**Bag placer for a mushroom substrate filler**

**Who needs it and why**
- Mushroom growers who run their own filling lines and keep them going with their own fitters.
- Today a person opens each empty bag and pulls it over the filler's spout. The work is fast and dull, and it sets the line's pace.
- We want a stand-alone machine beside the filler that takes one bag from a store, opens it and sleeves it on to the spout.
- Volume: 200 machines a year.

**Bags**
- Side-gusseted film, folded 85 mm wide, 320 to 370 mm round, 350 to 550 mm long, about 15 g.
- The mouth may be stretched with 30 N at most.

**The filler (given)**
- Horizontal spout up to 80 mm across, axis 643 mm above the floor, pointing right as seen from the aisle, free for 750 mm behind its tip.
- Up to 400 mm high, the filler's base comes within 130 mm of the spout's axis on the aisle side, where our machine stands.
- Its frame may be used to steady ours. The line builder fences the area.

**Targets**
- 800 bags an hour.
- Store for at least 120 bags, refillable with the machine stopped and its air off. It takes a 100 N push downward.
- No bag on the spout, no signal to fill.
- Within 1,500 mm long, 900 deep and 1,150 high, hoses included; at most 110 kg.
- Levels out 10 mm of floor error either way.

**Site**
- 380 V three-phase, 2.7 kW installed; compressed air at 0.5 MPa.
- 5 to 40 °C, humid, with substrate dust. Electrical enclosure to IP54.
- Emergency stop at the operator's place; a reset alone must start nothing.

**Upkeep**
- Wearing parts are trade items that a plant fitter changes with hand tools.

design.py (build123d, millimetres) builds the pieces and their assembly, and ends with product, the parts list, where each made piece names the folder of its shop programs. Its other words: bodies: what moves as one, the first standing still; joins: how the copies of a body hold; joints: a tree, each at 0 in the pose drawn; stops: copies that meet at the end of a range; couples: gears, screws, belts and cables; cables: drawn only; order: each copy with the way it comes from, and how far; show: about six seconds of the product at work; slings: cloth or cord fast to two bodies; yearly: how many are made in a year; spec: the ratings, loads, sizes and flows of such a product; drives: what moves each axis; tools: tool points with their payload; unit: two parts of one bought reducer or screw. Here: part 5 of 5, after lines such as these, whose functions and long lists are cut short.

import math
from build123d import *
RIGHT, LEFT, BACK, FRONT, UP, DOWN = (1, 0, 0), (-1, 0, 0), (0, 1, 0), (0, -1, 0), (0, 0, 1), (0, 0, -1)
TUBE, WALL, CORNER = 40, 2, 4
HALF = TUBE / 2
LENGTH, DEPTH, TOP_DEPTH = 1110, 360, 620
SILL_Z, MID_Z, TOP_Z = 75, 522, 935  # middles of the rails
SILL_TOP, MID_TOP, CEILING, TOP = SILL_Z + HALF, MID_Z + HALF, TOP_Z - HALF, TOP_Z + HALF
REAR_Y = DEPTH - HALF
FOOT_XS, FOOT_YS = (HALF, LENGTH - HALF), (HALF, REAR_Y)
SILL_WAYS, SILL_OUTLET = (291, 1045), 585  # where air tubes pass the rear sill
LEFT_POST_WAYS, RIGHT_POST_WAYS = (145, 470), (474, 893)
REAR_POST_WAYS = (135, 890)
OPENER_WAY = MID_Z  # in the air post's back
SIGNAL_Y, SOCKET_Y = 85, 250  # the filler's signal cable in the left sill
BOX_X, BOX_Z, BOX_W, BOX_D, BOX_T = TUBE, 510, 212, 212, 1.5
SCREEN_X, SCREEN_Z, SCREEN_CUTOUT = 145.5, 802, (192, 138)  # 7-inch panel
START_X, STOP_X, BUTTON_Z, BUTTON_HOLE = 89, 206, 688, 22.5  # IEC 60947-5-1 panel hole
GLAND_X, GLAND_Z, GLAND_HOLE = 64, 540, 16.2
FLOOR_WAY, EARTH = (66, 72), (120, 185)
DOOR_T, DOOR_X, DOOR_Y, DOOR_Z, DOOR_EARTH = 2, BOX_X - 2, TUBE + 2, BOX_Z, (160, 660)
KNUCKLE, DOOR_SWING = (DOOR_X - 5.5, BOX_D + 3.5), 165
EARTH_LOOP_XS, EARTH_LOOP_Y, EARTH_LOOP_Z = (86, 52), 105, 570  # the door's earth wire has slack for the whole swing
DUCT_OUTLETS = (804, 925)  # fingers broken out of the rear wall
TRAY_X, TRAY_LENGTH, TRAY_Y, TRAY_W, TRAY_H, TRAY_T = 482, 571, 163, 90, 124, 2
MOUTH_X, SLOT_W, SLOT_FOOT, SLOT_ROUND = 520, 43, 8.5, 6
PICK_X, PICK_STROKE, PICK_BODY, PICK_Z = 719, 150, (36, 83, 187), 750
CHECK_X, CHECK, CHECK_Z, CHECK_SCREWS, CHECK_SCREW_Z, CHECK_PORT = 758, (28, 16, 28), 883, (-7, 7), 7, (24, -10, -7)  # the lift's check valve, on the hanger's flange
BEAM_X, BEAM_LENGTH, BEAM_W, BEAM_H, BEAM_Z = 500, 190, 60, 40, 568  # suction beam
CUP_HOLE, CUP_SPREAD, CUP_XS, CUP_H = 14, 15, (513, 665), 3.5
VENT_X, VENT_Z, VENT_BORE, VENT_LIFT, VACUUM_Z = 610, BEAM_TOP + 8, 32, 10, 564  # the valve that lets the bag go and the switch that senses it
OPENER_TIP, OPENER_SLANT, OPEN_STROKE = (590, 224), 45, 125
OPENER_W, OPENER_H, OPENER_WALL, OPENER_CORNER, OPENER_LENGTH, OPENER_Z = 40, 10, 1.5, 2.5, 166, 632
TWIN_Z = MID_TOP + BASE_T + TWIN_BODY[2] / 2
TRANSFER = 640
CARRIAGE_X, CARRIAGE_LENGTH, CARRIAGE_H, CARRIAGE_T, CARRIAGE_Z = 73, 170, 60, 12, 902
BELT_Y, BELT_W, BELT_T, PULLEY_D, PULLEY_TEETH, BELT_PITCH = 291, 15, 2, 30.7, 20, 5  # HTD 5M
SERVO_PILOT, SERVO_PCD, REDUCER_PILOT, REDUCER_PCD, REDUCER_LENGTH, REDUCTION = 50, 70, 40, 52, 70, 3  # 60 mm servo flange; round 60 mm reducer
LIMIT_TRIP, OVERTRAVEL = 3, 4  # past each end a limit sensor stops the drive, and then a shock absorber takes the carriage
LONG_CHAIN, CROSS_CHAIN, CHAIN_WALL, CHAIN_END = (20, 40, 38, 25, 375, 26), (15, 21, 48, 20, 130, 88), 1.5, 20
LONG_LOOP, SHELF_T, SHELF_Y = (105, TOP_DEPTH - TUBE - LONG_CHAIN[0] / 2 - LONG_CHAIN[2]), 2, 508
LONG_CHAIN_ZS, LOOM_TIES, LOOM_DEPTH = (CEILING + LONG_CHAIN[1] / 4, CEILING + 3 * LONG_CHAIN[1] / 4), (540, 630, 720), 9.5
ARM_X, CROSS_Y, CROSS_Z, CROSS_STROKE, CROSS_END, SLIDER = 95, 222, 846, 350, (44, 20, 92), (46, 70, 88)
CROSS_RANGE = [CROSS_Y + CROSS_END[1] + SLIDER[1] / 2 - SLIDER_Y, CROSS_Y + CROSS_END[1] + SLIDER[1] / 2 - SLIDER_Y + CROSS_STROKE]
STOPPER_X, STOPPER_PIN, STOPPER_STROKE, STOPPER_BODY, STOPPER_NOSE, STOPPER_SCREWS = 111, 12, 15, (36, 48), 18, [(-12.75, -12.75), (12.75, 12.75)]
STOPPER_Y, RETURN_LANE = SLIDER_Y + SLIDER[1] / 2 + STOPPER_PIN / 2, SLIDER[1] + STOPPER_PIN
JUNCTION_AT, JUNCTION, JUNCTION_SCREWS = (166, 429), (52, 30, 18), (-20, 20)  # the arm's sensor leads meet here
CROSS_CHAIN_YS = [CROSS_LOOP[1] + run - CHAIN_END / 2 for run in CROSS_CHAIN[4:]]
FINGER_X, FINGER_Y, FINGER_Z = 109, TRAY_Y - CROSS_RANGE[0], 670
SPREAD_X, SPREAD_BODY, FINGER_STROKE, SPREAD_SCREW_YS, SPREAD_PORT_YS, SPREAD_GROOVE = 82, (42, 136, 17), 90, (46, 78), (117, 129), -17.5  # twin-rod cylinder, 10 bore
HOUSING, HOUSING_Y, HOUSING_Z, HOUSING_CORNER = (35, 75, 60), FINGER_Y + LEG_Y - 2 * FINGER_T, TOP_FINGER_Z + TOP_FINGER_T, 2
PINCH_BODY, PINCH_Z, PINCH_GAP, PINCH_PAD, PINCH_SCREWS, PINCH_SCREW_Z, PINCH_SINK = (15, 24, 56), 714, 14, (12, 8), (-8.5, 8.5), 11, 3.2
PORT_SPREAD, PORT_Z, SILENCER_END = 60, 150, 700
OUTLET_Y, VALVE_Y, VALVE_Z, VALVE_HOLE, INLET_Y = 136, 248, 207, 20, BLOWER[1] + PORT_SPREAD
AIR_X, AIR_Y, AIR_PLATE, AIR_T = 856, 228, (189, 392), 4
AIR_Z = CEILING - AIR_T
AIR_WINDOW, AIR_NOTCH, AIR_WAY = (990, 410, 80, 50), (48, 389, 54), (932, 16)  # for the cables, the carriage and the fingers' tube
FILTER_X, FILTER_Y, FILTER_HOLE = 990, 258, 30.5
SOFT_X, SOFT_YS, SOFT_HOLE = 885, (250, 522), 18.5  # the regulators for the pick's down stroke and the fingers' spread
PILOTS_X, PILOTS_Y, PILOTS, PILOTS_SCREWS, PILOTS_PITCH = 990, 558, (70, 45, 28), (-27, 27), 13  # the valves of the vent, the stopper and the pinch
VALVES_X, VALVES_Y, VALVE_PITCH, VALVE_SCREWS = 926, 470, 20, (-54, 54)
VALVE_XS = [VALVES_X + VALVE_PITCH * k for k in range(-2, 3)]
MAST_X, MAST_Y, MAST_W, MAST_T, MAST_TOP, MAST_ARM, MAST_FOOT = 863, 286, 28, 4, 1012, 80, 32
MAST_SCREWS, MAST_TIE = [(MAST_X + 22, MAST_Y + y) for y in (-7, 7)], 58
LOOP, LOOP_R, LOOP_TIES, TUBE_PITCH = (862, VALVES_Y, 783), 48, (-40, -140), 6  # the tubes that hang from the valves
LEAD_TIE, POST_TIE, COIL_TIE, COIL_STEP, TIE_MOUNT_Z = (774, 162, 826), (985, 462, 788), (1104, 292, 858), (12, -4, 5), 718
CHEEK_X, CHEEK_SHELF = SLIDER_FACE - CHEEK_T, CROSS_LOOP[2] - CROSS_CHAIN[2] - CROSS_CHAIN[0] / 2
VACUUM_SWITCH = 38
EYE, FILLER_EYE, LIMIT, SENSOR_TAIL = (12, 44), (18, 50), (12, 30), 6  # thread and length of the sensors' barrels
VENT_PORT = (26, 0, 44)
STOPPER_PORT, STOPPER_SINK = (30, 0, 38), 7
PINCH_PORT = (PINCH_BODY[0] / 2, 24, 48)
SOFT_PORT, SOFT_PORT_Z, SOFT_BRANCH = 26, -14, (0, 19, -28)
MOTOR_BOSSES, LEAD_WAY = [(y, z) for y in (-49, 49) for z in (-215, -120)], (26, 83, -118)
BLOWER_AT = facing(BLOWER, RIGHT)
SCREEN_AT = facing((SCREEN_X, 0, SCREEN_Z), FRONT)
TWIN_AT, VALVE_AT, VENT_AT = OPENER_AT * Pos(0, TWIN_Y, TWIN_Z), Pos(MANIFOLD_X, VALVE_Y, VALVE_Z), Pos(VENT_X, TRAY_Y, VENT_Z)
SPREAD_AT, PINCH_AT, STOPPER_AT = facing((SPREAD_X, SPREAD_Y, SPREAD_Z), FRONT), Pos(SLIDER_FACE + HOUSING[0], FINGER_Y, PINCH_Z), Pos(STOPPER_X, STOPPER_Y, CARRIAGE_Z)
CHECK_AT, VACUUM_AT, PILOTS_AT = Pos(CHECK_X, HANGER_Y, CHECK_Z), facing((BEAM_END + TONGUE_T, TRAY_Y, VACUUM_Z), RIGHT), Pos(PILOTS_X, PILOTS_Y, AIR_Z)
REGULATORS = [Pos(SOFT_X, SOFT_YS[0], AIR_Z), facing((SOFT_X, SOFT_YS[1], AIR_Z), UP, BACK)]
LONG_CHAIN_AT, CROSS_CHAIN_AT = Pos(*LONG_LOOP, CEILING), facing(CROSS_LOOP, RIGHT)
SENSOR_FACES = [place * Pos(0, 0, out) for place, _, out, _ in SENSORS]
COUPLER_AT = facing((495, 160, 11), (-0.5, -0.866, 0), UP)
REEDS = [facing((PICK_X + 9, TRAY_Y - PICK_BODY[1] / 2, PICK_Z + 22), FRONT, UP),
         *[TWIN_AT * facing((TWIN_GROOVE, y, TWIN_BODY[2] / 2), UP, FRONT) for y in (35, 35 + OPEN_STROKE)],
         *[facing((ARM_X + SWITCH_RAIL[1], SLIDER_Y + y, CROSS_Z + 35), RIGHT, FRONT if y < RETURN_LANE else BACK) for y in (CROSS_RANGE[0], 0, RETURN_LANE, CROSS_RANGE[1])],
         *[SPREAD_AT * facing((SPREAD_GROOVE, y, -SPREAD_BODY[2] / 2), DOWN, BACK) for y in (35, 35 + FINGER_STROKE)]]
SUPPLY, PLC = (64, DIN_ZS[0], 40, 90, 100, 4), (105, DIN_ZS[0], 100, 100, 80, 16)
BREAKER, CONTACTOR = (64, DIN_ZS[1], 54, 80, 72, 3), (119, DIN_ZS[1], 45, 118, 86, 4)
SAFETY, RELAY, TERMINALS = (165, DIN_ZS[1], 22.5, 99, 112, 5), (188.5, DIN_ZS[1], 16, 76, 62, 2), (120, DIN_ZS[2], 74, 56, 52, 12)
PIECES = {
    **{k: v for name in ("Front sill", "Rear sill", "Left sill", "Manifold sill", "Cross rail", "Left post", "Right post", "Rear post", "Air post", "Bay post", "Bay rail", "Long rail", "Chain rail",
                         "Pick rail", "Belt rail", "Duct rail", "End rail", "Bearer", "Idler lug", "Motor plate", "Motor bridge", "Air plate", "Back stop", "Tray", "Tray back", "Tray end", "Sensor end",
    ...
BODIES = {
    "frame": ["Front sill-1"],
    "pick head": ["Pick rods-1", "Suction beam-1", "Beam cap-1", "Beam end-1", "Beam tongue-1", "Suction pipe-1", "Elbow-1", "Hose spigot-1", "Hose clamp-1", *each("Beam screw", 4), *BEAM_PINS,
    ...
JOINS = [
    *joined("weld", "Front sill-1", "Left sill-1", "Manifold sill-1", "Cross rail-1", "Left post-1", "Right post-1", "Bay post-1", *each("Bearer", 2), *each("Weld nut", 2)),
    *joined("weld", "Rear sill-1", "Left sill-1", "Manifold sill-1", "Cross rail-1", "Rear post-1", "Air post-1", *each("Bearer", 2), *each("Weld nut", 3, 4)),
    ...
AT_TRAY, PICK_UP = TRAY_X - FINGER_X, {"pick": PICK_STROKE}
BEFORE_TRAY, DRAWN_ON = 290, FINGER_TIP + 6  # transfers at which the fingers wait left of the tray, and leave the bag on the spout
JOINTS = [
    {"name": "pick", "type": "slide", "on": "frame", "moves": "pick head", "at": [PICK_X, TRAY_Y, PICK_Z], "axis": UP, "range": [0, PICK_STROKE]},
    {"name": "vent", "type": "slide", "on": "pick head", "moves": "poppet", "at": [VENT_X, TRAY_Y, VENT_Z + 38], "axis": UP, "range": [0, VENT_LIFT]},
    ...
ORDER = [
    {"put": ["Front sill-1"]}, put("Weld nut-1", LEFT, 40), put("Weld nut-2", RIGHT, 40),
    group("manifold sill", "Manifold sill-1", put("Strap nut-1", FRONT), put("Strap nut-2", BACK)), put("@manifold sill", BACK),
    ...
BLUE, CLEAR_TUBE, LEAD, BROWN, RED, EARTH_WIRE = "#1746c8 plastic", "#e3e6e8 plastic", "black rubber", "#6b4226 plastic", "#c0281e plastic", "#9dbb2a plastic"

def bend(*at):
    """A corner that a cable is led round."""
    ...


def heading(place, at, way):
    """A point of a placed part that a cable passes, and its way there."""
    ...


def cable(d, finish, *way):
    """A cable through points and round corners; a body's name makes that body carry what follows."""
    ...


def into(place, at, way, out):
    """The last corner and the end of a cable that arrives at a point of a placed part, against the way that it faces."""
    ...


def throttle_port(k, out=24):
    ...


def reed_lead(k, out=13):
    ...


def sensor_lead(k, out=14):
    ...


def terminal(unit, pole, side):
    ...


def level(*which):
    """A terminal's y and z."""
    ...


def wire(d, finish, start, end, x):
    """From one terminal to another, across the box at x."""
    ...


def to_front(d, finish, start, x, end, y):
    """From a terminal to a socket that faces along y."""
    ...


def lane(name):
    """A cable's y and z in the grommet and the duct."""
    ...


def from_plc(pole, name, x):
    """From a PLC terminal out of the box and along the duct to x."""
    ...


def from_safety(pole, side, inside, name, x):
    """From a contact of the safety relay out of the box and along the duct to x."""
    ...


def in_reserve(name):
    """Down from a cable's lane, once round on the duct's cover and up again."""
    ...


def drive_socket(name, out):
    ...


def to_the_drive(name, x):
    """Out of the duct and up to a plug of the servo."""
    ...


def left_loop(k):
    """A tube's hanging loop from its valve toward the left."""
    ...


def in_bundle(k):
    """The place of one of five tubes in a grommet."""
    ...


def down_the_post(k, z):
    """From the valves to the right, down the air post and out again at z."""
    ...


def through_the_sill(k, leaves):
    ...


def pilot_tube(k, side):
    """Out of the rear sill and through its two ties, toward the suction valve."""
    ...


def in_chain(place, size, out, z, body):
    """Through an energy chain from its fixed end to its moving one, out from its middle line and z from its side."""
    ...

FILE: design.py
# Each line's place in the long chain and, if it goes on to the fingers, in the cross chain
LONG_WAYS = {"forward": (0, 5), "back": (0, 11.2), "shut": (0, 17.4), "spread": (0, 23.6), "sensors": (0, 29.3), "stopper": (-2.2, 34.5), "pinch": (2.2, 34.5)}
CROSS_WAYS = {"shut": (0, 4.6), "spread": (0, 10.8), "pinch": (-2.5, 16.5), 7: (1.2, 15), 8: (1.2, 18)}


def to_the_arm(name, x):
    """Up at x, along the rearmost rail and through the long chain."""
    out, z = LONG_WAYS[name]
    y = TOP_DEPTH - TUBE - 4.7 + out
    return [bend(x, y, CEILING + z), heading(Pos(), (LOOM_TIES[0] - 10, y, CEILING + z), LEFT), *in_chain(LONG_CHAIN_AT, LONG_CHAIN, out, z, "carriage")]


def off_the_chain(name, x, low):
    """From the long chain's end down past the boom's edge at x."""
    out, z = LONG_WAYS[name]
    y = LONG_LOOP[1] - LONG_CHAIN[2] - out
    return [bend(x, y, CEILING + z), bend(x, y, low)]


def to_the_cross(k, name, x, out, low):
    """From its valve through the long chain, and round the rear end of the rodless cylinder to a throttle."""
    corner, end = throttle_port(k + 2, out)
    return [*left_loop(k), (854 - 5.5 * k, 525, 876), *to_the_arm(name, 854 - 5.5 * k), *off_the_chain(name, x, low), bend(x, corner[0].Y, low), corner, end]


def to_the_fingers(name, turn, back):
    """Through the cross chain, and round under the slider to head forward at x = turn."""
    way = in_chain(CROSS_CHAIN_AT, CROSS_CHAIN, *CROSS_WAYS[name], "slider")
    first, last = way[0]["at"], way[-1]["at"]
    return [bend(first + (0, 28, 0)), *way, bend(last.X, back, last.Z), bend(turn, back, last.Z), bend(turn, CROSS_CHAIN_YS[1] - 25, last.Z)]


def to_the_junction(k):
    """From under the boom, round its edge and into the junction box."""
    x, face = JUNCTION_AT[0] + 2 + 4 * k, JUNCTION_AT[1] + JUNCTION[1] / 2
    return [bend(x, face + 18, 868), bend(x, face + 18, CARRIAGE_Z + 9), (x, face, CARRIAGE_Z + 9)]


def from_the_switch_rail(k):
    """From one of the rodless cylinder's four reed switches along its right side."""
    start, x, y, z = reed_lead(3 + k)[1], ARM_X + 36, 462 - 4 * k, 864 + 2 * k
    toward = 1 if start.Y < y else -1
    return [start, (x, start.Y + 14 * toward, start.Z - 5), *([(x, start.Y + 40 * toward, z)] if abs(start.Y - y) > 80 else []), bend(x, y, z), *to_the_junction(k)]


def from_the_fingers(k):
    """From the junction box through the cross chain, over the cheek and down to a reed switch of the spreading cylinder."""
    corner, end = reed_lead(7 + k)
    over = [bend(CHEEK_X + 12, 277, 790), bend(end.X, corner[0].Y, 790)] if end.Z < HOUSING_Z + HOUSING[2] else [bend(CHEEK_X + 12, 270, end.Z + 8)]
    return [*to_the_junction(4 + k)[::-1], *to_the_fingers(7 + k, 81 - 3 * k, 404 + 3 * k), *over, corner, end]


def behind_the_opener(z, corner, end):
    """Out of the air post's back, to the opener's cylinder."""
    return [bend(FOOT_XS[1], DEPTH + 32, z), bend(1000, DEPTH + 32, z), bend(corner[0].X + 60, corner[0].Y, TWIN_Z), corner, end]


def to_the_opener(k):
    x, z = FOOT_XS[1] + in_bundle(k)[1], OPENER_WAY + 4 * (2 * k - 13)
    *way, _ = down_the_post(k, z)
    return [*way, bend(x, REAR_Y - 6, z + 90), bend(x, REAR_Y - 6, z), bend(x, DEPTH + 32, z), *behind_the_opener(z, *throttle_port(k - 4))[1:]]


def pilot_port(k):
    return (PILOTS_AT * Pos(-PILOTS[0] / 2 - 10, PILOTS_PITCH * (k - 1), SOFT_PORT_Z)).position


def to_the_limit(k, name):
    """From the drive, under the belt rail and up behind the rearmost rail."""
    x, low = AIR_X - 4 * k, 878
    corner, end = drive_socket(name, 24 - 6 * k)
    return [end, corner, bend(corner[0].X, end.Y, low), bend(x, 330, low), bend(x, TOP_DEPTH + 14, low), bend(x, TOP_DEPTH + 14, TOP + 1.5),
            *([] if k else [bend(800, TOP_DEPTH - 6, TOP + 1.5), bend(130, TOP_DEPTH - 6, TOP + 1.5)]), *sensor_lead(2 + k, 16.5)]


def down_to_the_head(k):
    """Hanging from the top frame into the tray to the right of the pick cylinder, above the bag."""
    return [bend(783 + 4 * k, 155, 876), heading(Pos(LEAD_TIE), (3.5 * k - 2, -1.2, 0), DOWN), (776 + 4 * k, 162, 765), "pick head", (787 + 4 * k, 172, 690), (789 + 4 * k, 178, 630)]


CONTACTS = [(x, BOX_T + 48, BUTTON_Z) for x in (START_X, STOP_X)]
MAST_TIP = Vector(MAST_X + MAST_TIE + 10, MAST_Y, MAST_TOP - MAST_T)
COIL = [(1142, 369, 827), (1175, 371, 729), (1150, 283, 661), (1112, 190, 715), (1080, 185, 795), (1082, 222, 846), COIL_TIE]

CABLES = [
    # In the box
    cable(2.5, EARTH_WIRE, terminal(TERMINALS, 10, -1), bend(165, *level(TERMINALS, 10, -1)), bend(160, EARTH[1], BOX_Z + BOX_T + 2.5), (EARTH[0] + 18, EARTH[1], BOX_Z + BOX_T + 2.5)),
    cable(2.5, EARTH_WIRE, terminal(TERMINALS, 9, 1), bend(EARTH_LOOP_XS[0], *level(TERMINALS, 9, 1)), *[bend(x, EARTH_LOOP_Y, EARTH_LOOP_Z) for x in EARTH_LOOP_XS],
          "door", (DOOR_X + 8, DOOR_EARTH[0] - 12, 595), (DOOR_X + 2.5, DOOR_EARTH[0], DOOR_EARTH[1] - 30), (DOOR_X + 2.5, DOOR_EARTH[0], DOOR_EARTH[1] - 18)),
    *[wire(2.5, BROWN, terminal(TERMINALS, k, 1), terminal(BREAKER, k, -1), 132 - 3 * k) for k in range(3)],
    *[wire(2.5, BROWN, terminal(BREAKER, k, 1), terminal(CONTACTOR, k, 1), 150 - 3 * k) for k in range(3)],
    wire(2.5, BROWN, terminal(BREAKER, 0, 1), terminal(TERMINALS, 7, 1), 122), wire(2.5, BROWN, terminal(TERMINALS, 7, -1), terminal(SUPPLY, 0, -1), 108),
    wire(2.5, BLUE, terminal(TERMINALS, 6, -1), terminal(SUPPLY, 1, -1), 105), wire(2.5, EARTH_WIRE, terminal(TERMINALS, 11, -1), terminal(SUPPLY, 2, -1), 102),
    *[wire(2, finish, terminal(SUPPLY, k, 1), terminal(PLC, k, -1), 138 - 3 * k) for k, finish in enumerate((RED, BLUE))],
    *[wire(2, finish, terminal(SUPPLY, 2 + k, 1), terminal(SAFETY, k, -1), 114 - 3 * k) for k, finish in enumerate((RED, BLUE))],
    cable(3.5, LEAD, terminal(PLC, 3, -1), bend(138, *level(PLC, 3, -1)), bend(138, 50, SCREEN_Z - 54), *into(SCREEN_AT, (50, -54, -26), DOWN, 24)),
    to_front(4, LEAD, terminal(PLC, 5, -1), 122, (SCREEN_X - 14, 28, SCREEN_Z - 53), 54), to_front(3, LEAD, terminal(SAFETY, 3, 1), 116, (START_X + 8, CONTACTS[0][1], BUTTON_Z + 14), 72),
    cable(3, LEAD, terminal(SAFETY, 1, 1), bend(124, *level(SAFETY, 1, 1)), bend(140, 57, 720), bend(STOP_X - 15, 57, BUTTON_Z + 14), (STOP_X - 8, CONTACTS[1][1], BUTTON_Z + 14)),
    cable(3, LEAD, terminal(PLC, 7, -1), bend(136, *level(PLC, 7, -1)), *[bend(x, 57, BUTTON_Z - 14) for x in (136, STOP_X - 15)], (STOP_X - 8, CONTACTS[1][1], BUTTON_Z - 14)),
    wire(2, RED, terminal(PLC, 9, -1), terminal(SAFETY, 2, 1), 126), wire(2, RED, terminal(SAFETY, 2, -1), terminal(CONTACTOR, 3, -1), 118),
    wire(2, BLUE, terminal(CONTACTOR, 3, 1), terminal(SUPPLY, 3, 1), 130),
    wire(2, RED, terminal(PLC, 12, -1), terminal(SAFETY, 4, 1), 126), wire(3, LEAD, terminal(PLC, 14, -1), terminal(RELAY, 1, 1), 150),

    # Mains, blower, servo and filler
    cable(9, LEAD, terminal(TERMINALS, 3, -1), bend(GLAND_X, terminal(TERMINALS, 3, -1).Y, GLAND_Z), (GLAND_X, BOX_D + 27, GLAND_Z), (60, 278, 520), (32, 286, 484), (-12, 260, 462), (-33, 229, 420), (-38, 225, 356), (-19, 240, 278),
          (0, 280, 195), (-16, 320, 108), (-26, 370, 18), (-50, 440, 4.5), (-85, 530, 4.5)),
    cable(8, LEAD, terminal(CONTACTOR, 1, -1), bend(130, *level(CONTACTOR, 1, -1)), bend(130, 76, 619), bend(130, 76, lane("blower")[1]), bend(130, *lane("blower")),
          bend(1099, 16, RIGHT_POST_WAYS[1]), bend(1099, 16, RIGHT_POST_WAYS[0]), bend(1056, 16, RIGHT_POST_WAYS[0]), (1032, 42, 490), (985, 46, 512), (900, 45, 514), (815, 52, 514), (762, 86, 482),
          (728, 92, 456), (696, 108, 462), (688, 140, 485), (706, 174, 480), (728, 187, 448), (750, 189, 416), (780, 189, 397), (797, 189, 395), (824.5, 189, 395)),
    cable(3.5, BROWN, (BLOWER_AT * Pos(11.5, 102, LEAD_WAY[2])).position, *into(BLOWER_AT, (LEAD_WAY[0], 50, LEAD_WAY[2]), BACK, 52)),
    cable(6, LEAD, terminal(TERMINALS, 8, 1), bend(94, *level(TERMINALS, 8, 1)), bend(94, 80, 760), bend(94, 70, lane("servo")[1]), bend(150, *lane("servo")), bend(DUCT_OUTLETS[1] - 9, *lane("servo")),
          *to_the_drive("servo", DUCT_OUTLETS[1] - 9)),
    cable(5, LEAD, *from_plc(1, "pulses", DUCT_OUTLETS[1] - 3), *to_the_drive("pulses", DUCT_OUTLETS[1] - 3)),
    cable(3, LEAD, *from_safety(0, 1, 118, "torque off", DUCT_OUTLETS[1] + 2), *to_the_drive("torque off", DUCT_OUTLETS[1] + 2)),
    *[cable(3, LEAD, *to_the_limit(k, name)) for k, name in enumerate(("left limit", "right limit"))],
    cable(5, LEAD, terminal(RELAY, 1, -1), bend(FLOOR_WAY[0], *level(RELAY, 1, -1)), bend(*FLOOR_WAY, 600), bend(*FLOOR_WAY, LEFT_POST_WAYS[1]),
          bend(HALF, FLOOR_WAY[1], LEFT_POST_WAYS[1]), *[bend(HALF, HALF, z) for z in LEFT_POST_WAYS[::-1]], bend(HALF, SIGNAL_Y, LEFT_POST_WAYS[0]), bend(HALF, SIGNAL_Y, SILL_Z),
          (HALF, SIGNAL_Y + 40, SILL_Z), (9, SOCKET_Y - 40, SILL_Z), (8, SOCKET_Y - 11.5, SILL_Z)),

    # Valves and sensors
    cable(6, LEAD, *from_plc(15, "valves", DUCT_OUTLETS[1] + 9), (DUCT_OUTLETS[1] + 9, 70, lane("valves")[1]), (934, 175, 912), (915, 245, 978), MAST_TIP + (-4, 0, -3.5), (945, 345, 985),
          bend(1000, 396, 950), bend(1000, 396, AIR_Z - 45), (VALVE_XS[-1] + 9.5, VALVES_Y - 60, AIR_Z - 45)),
    cable(4, LEAD, (PILOTS_X - 22, VALVES_Y + 28, AIR_Z - 5), (PILOTS_X - 22, PILOTS_Y - PILOTS[1] / 2, AIR_Z - 5)),
    cable(3, LEAD, *from_safety(4, -1, 112, "dump", 1056), (1056, FILTER_Y - 48, AIR_Z - 24)),
    cable(3, LEAD, *from_plc(4, "filler", 1088)[:-1], *in_reserve("filler"), (1030, *lane("filler")), (1060, 25, RIGHT_POST_WAYS[1]), bend(1088, 25, RIGHT_POST_WAYS[1]), bend(1088, 25, RIGHT_POST_WAYS[0]),
          (1062, 25, RIGHT_POST_WAYS[0] - 4), (1037, 26, 464), (1013, 42, 491), (1012, 80, 508), (1022, 140, 480), (1040, 210, 440), (1046, 280, 414), (1046, 355, 408), (1048, 398, 445),
          (1052, 396, 505), (1058, 362, 552), (1064, 305, 559), (1072, 245, 565), (1069, 197, 578), (1064, 175, 600), sensor_lead(1)[1]),
    cable(3, LEAD, *from_plc(5, "pick eye", DUCT_OUTLETS[0] - 10), bend(DUCT_OUTLETS[0] - 10, 110, lane("pick eye")[1]), bend(779, 160, 876), heading(Pos(LEAD_TIE), (0, 1.9, 0), DOWN),
          heading(SENSOR_FACES[0], (0, 0, -EYE[1] - SENSOR_TAIL), UP)),
    cable(3, LEAD, *from_plc(6, "pick reed", DUCT_OUTLETS[0] - 6), bend(DUCT_OUTLETS[0] - 6, 80, lane("pick reed")[1]), bend(PICK_X + 9, 80, 893), *into(REEDS[0], (11, 0, -2), RIGHT, 110)),
    cable(3, LEAD, *from_plc(7, "vacuum", DUCT_OUTLETS[0] - 2), bend(DUCT_OUTLETS[0] - 2, 100, lane("vacuum")[1]), *down_to_the_head(0), *into(VACUUM_AT, (0, 0, VACUUM_SWITCH), UP, 50)),
    cable(4, LEAD, *from_plc(8, "opener", DUCT_OUTLETS[1] - 6), bend(DUCT_OUTLETS[1] - 6, 70, lane("opener")[1]), bend(940, 300, 874), bend(1030, REAR_Y, REAR_POST_WAYS[1]),
          bend(FOOT_XS[1], REAR_Y, REAR_POST_WAYS[1]), bend(FOOT_XS[1], REAR_Y, OPENER_WAY), bend(FOOT_XS[1], DEPTH + 32, OPENER_WAY), bend(1000, 480, TWIN_Z), bend(870, 520, 586), *reed_lead(2, 16)),
    cable(3, LEAD, *reed_lead(1)[::-1], *into(REEDS[2], (7, 0, 0), UP, 13)),
    cable(5, LEAD, *from_plc(10, "arm", DUCT_OUTLETS[0] + 8), bend(DUCT_OUTLETS[0] + 8, 70, lane("arm")[1]), bend(868, 330, 876), bend(868, 520, 876), bend(850, 560, 896), *to_the_arm("sensors", 850),
          off_the_chain("sensors", JUNCTION_AT[0], 0)[0], *into(Pos(*JUNCTION_AT, CARRIAGE_Z), (0, 0, JUNCTION[2]), UP, 24)),
    *[cable(3, LEAD, "carriage", *from_the_switch_rail(k)) for k in range(4)],
    *[cable(3, LEAD, "carriage", *from_the_fingers(k)) for k in range(2)],

    # Air
    cable(8, CLEAR_TUBE, (FILTER_X + 92, FILTER_Y, AIR_Z - 24), bend(FILTER_X + 125, FILTER_Y, AIR_Z - 24), *[Vector(at) + Vector(COIL_STEP) * k for k in range(2) for at in COIL],
          (1164, 372, 822), (1180, 352, 730), (1128, 230, 712), (1081, 200, 722), (1039, 200, 759), (1016, 208, 808), (1006, 216, 852)),
    cable(8, BLUE, (FILTER_X - 38, FILTER_Y, AIR_Z - 24), bend(915, FILTER_Y, AIR_Z - 24), bend(895, 195, AIR_Z - 24), (902, 212, 950), (918, 250, 988), MAST_TIP + (4, 0, -4.5), (960, 345, 985),
          bend(1005, 410, 960), bend(1005, 410, 890), bend(1065, 410, 890), bend(1065, VALVES_Y, AIR_Z - 10), (VALVES_X + 76, VALVES_Y, AIR_Z - 10)),
    cable(6, BLUE, (PILOTS_X - 8, VALVES_Y + 28, AIR_Z - 5), (PILOTS_X - 8, PILOTS_Y - PILOTS[1] / 2, AIR_Z - 5)),
    cable(6, CLEAR_TUBE, *left_loop(0), (850, 430, 868), (842, 340, 868), (828, 190, 870), *into(CHECK_AT, CHECK_PORT, RIGHT, 36)),
    cable(6, CLEAR_TUBE, *into(CHECK_AT, (-CHECK_PORT[0], *CHECK_PORT[1:]), LEFT, 34)[::-1], (692, 131, 812), (692, 135, 786), throttle_port(0)[1]),
    cable(6, BLUE, *left_loop(1), (846, 434, 872), (872, 350, 876), *into(REGULATORS[0], (0, SOFT_PORT, SOFT_PORT_Z), BACK, 25)),
    cable(6, BLUE, *into(REGULATORS[0], (0, -SOFT_PORT, SOFT_PORT_Z), FRONT, 22)[::-1], (845, 150, 876), (790, 98, 867), (735, 92, 868), *throttle_port(1)),
    cable(4, BLUE, *into(REGULATORS[0], SOFT_BRANCH, DOWN, 17)[::-1], bend(850, 190, 878), *into(CHECK_AT, (*CHECK_PORT[:2], -CHECK_PORT[2]), RIGHT, 30)),
    cable(6, BLUE, *to_the_cross(2, "forward", 153, 25, 872)), cable(6, BLUE, *to_the_cross(3, "back", 159.5, 32, 879)),
    cable(6, CLEAR_TUBE, *left_loop(4), (832, 525, 876), *to_the_arm("shut", 832), *off_the_chain("shut", 166, 884.5), *to_the_fingers("shut", 97, 391), *throttle_port(6, 30)),
    cable(6, BLUE, *left_loop(5), *into(REGULATORS[1], (0, SOFT_PORT, SOFT_PORT_Z), BACK, 32)),
    cable(6, BLUE, *into(REGULATORS[1], (0, -SOFT_PORT, SOFT_PORT_Z), FRONT, 22)[::-1], bend(AIR_WAY[0] + 1, SOFT_YS[1], 940), *to_the_arm("spread", 905), *off_the_chain("spread", 172.5, 884.5),
          *to_the_fingers("spread", 90.5, 397.5), *throttle_port(7, 30)),
    cable(4, LEAD, pilot_port(0), bend(862, pilot_port(0).Y, pilot_port(0).Z), bend(862, 505, 876), bend(862, 330, 876), bend(840, 200, 876), *down_to_the_head(1),
          bend(793, TRAY_Y + 34, 572), bend(660, TRAY_Y + 34, 572), bend(660, TRAY_Y + 34, VENT_Z + VENT_PORT[2]), *into(VENT_AT, VENT_PORT, RIGHT, 24)),
    cable(4, BLUE, pilot_port(1), bend(820, pilot_port(1).Y, pilot_port(1).Z), *to_the_arm("stopper", 820), off_the_chain("stopper", 160, 0)[0], *into(STOPPER_AT, STOPPER_PORT, RIGHT, 19)),
    cable(4, CLEAR_TUBE, pilot_port(2), bend(812, pilot_port(2).Y, pilot_port(2).Z), *to_the_arm("pinch", 812), *off_the_chain("pinch", 179, 882), *to_the_fingers("pinch", 85, 403)[:-1],
          bend(100, 345, 791), *into(PINCH_AT, PINCH_PORT, BACK, 14)),
    *[cable(6, finish, *to_the_opener(k)) for k, finish in ((6, CLEAR_TUBE), (7, BLUE))],
    cable(6, BLUE, *pilot_tube(8, -TUBE_PITCH / 2), (368, 280, 313), (414, 298, 304), *throttle_port(8)),
    cable(6, CLEAR_TUBE, *pilot_tube(9, TUBE_PITCH / 2), (362, 280, 306), *into(VALVE_AT, (0, 42, 67), UP, 26)),
    cable(6, BLUE, *through_the_sill(10, SILL_OUTLET), bend(SILL_OUTLET, REAR_Y - 2, 125), (580, 305, 118), (561, 273, 84), (540, 238, 38), *into(COUPLER_AT, (0, 0, 0), DOWN, 42)),
]

PULLEY_RATIO = 360 / (PULLEY_TEETH * BELT_PITCH)  # degrees a millimetre

product = {
    "name": "Bag-placing manipulator for mushroom substrate bags",
    "yearly": 200,
    "pieces": PIECES,
    "bodies": BODIES,
    "joins": JOINS,
    "joints": JOINTS,
    "stops": [{"joint": "door", "at": 0, "between": ["Door gasket-1", "Door frame-1"]}, {"joint": "door", "at": DOOR_SWING, "between": ["Door-1", "Rear post-1"]},
              {"joint": "transfer", "at": -OVERTRAVEL, "between": ["Carriage-1", "Bumper-1"]}, {"joint": "transfer", "at": TRANSFER + OVERTRAVEL, "between": ["Carriage-1", "Bumper-2"]},
              {"joint": "pinch", "at": PINCH_GAP, "between": ["Pinch pad-1", "Top finger-1"]}],
    "couples": [{"follows": "drive pulley", "drive": "transfer", "ratio": PULLEY_RATIO, "between": ["Drive pulley-1", "Belt clamp-1"], "belt": "Belt-1"},
                {"follows": "idler", "drive": "drive pulley", "between": ["Idler pulley-1", "Drive pulley-1"], "belt": "Belt-1"},
                {"follows": "servo", "drive": "drive pulley", "ratio": REDUCTION, "between": ["Reducer input-1", "Reducer output-1"], "unit": True}],
    # The two hoses and the two energy chains only bend with what moves, and hold or stop nothing
    "slings": [["Pick hose-1", "frame", "pick head"], ["Opener hose-1", "frame", "opener"], ["Long chain-1", "frame", "carriage"], ["Cross chain-1", "carriage", "slider"]],
    # The cylinders' forces are those of their weaker stroke at 0.5 MPa (rated) and 0.7 MPa (peak), less their springs. Regulators of their own
    # hold the pick's down stroke to 0.12 MPa, 38 N, and the fingers' spread to 0.15 MPa, 24 N, so that they stop on any bag without tearing it
    "drives": [{"joint": "pick", "by": ["Pick cylinder-1", "Pick rods-1"], "rated": 118, "peak": 165, "speed": 500},
               {"joint": "vent", "by": ["Vent valve-1", "Vent poppet-1"], "rated": 110, "peak": 160, "speed": 200},
               {"joint": "open", "by": ["Opener cylinder-1", "Opener rods-1"], "rated": 150, "peak": 210, "speed": 400},
               {"joint": "transfer", "by": ["Servo motor-1", "Servo rotor-1"], "rated": 227, "peak": 680, "speed": 1100},
               {"joint": "stopper", "by": ["Stopper cylinder-1", "Stopper pin-1"], "rated": 85, "peak": 125, "speed": 300},
               {"joint": "cross", "by": ["Cross cylinder-1", "Slider-1"], "rated": 157, "peak": 220, "speed": 400},
               {"joint": "fingers", "by": ["Finger cylinder-1", "Finger rod-1"], "rated": 50, "peak": 70, "speed": 400},
               {"joint": "pinch", "by": ["Pinch cylinder-1", "Pinch rod-1"], "rated": 33, "peak": 48, "speed": 300},
               {"joint": "blower", "by": ["Blower stator-1", "Blower rotor-1"], "rated": 7.4, "peak": 16, "speed": 17100}],
    "tools": [{"on": "Top finger-1", "at": [FINGER_X + 5, FINGER_Y, HOUSING_Z], "payload_kg": 0.015},
              {"on": "Suction beam-1", "at": [MOUTH_X, TRAY_Y, BEAM_Z - BEAM_H / 2], "payload_kg": 0.015}],
    "cables": CABLES,
    "order": ORDER,
    # Lift a bag and part its lips; enter, pinch and vent the cups; carry it round the tip of the filler's spout and spread it; draw it on;
    # let go, back out of it, open wide and leave the spout toward the front. The head goes down only when the bag is on the spout
    "show": [{"move": {"pick": PICK_STROKE, "transfer": BEFORE_TRAY, "blower": 720}, "seconds": 0.5},
             {"move": {"open": OPEN_STROKE, "cross": CROSS_RANGE[0]}, "seconds": 0.5},
             {"move": {"pick": OPENER_Z + OPENER_H / 2 + 0.5 + CUP_H - BEAM_Z + BEAM_H / 2}, "seconds": 0.25},
             {"move": PICK_UP, "seconds": 0.25},
             {"move": {"transfer": AT_TRAY}, "seconds": 0.25},
             {"move": {"pinch": PINCH_GAP}, "seconds": 0.15},
             {"move": {"vent": VENT_LIFT}, "seconds": 0.1},
             {"move": {"cross": 0, "open": 0}, "seconds": 0.5},
             {"move": {"transfer": TRANSFER, "stopper": STOPPER_STROKE}, "seconds": 0.4},
             {"move": {"cross": CROSS_RANGE[1]}, "seconds": 0.65},
             {"move": {"fingers": 73, "stopper": 0}, "seconds": 0.3},
             {"move": {"transfer": DRAWN_ON}, "seconds": 0.75},
             {"move": {"pinch": 0}, "seconds": 0.1},
             {"move": {"transfer": 0}, "seconds": 0.2},
             {"move": {"fingers": FINGER_STROKE, "pick": 0, "vent": 0}, "seconds": 0.4},
             {"move": {"cross": RETURN_LANE}, "seconds": 0.45},
             {"move": {"fingers": 0}, "seconds": 0.3}],
    "spec": {"grams": 92000, "volts": 380, "watts": 2700, "loads": [{"on": "Tray-1", "newtons": 100, "way": DOWN}],
             # The flow is suction, and its pressure is that much below the room's
             "flows": [{"of": "air", "bar": 0.25, "in": [MOUTH_X, TRAY_Y - BEAM_W / 2 - 10, BEAM_Z], "out": [SILENCER_END - 10, INLET_Y, PORT_Z], "bore": 20}]},
}
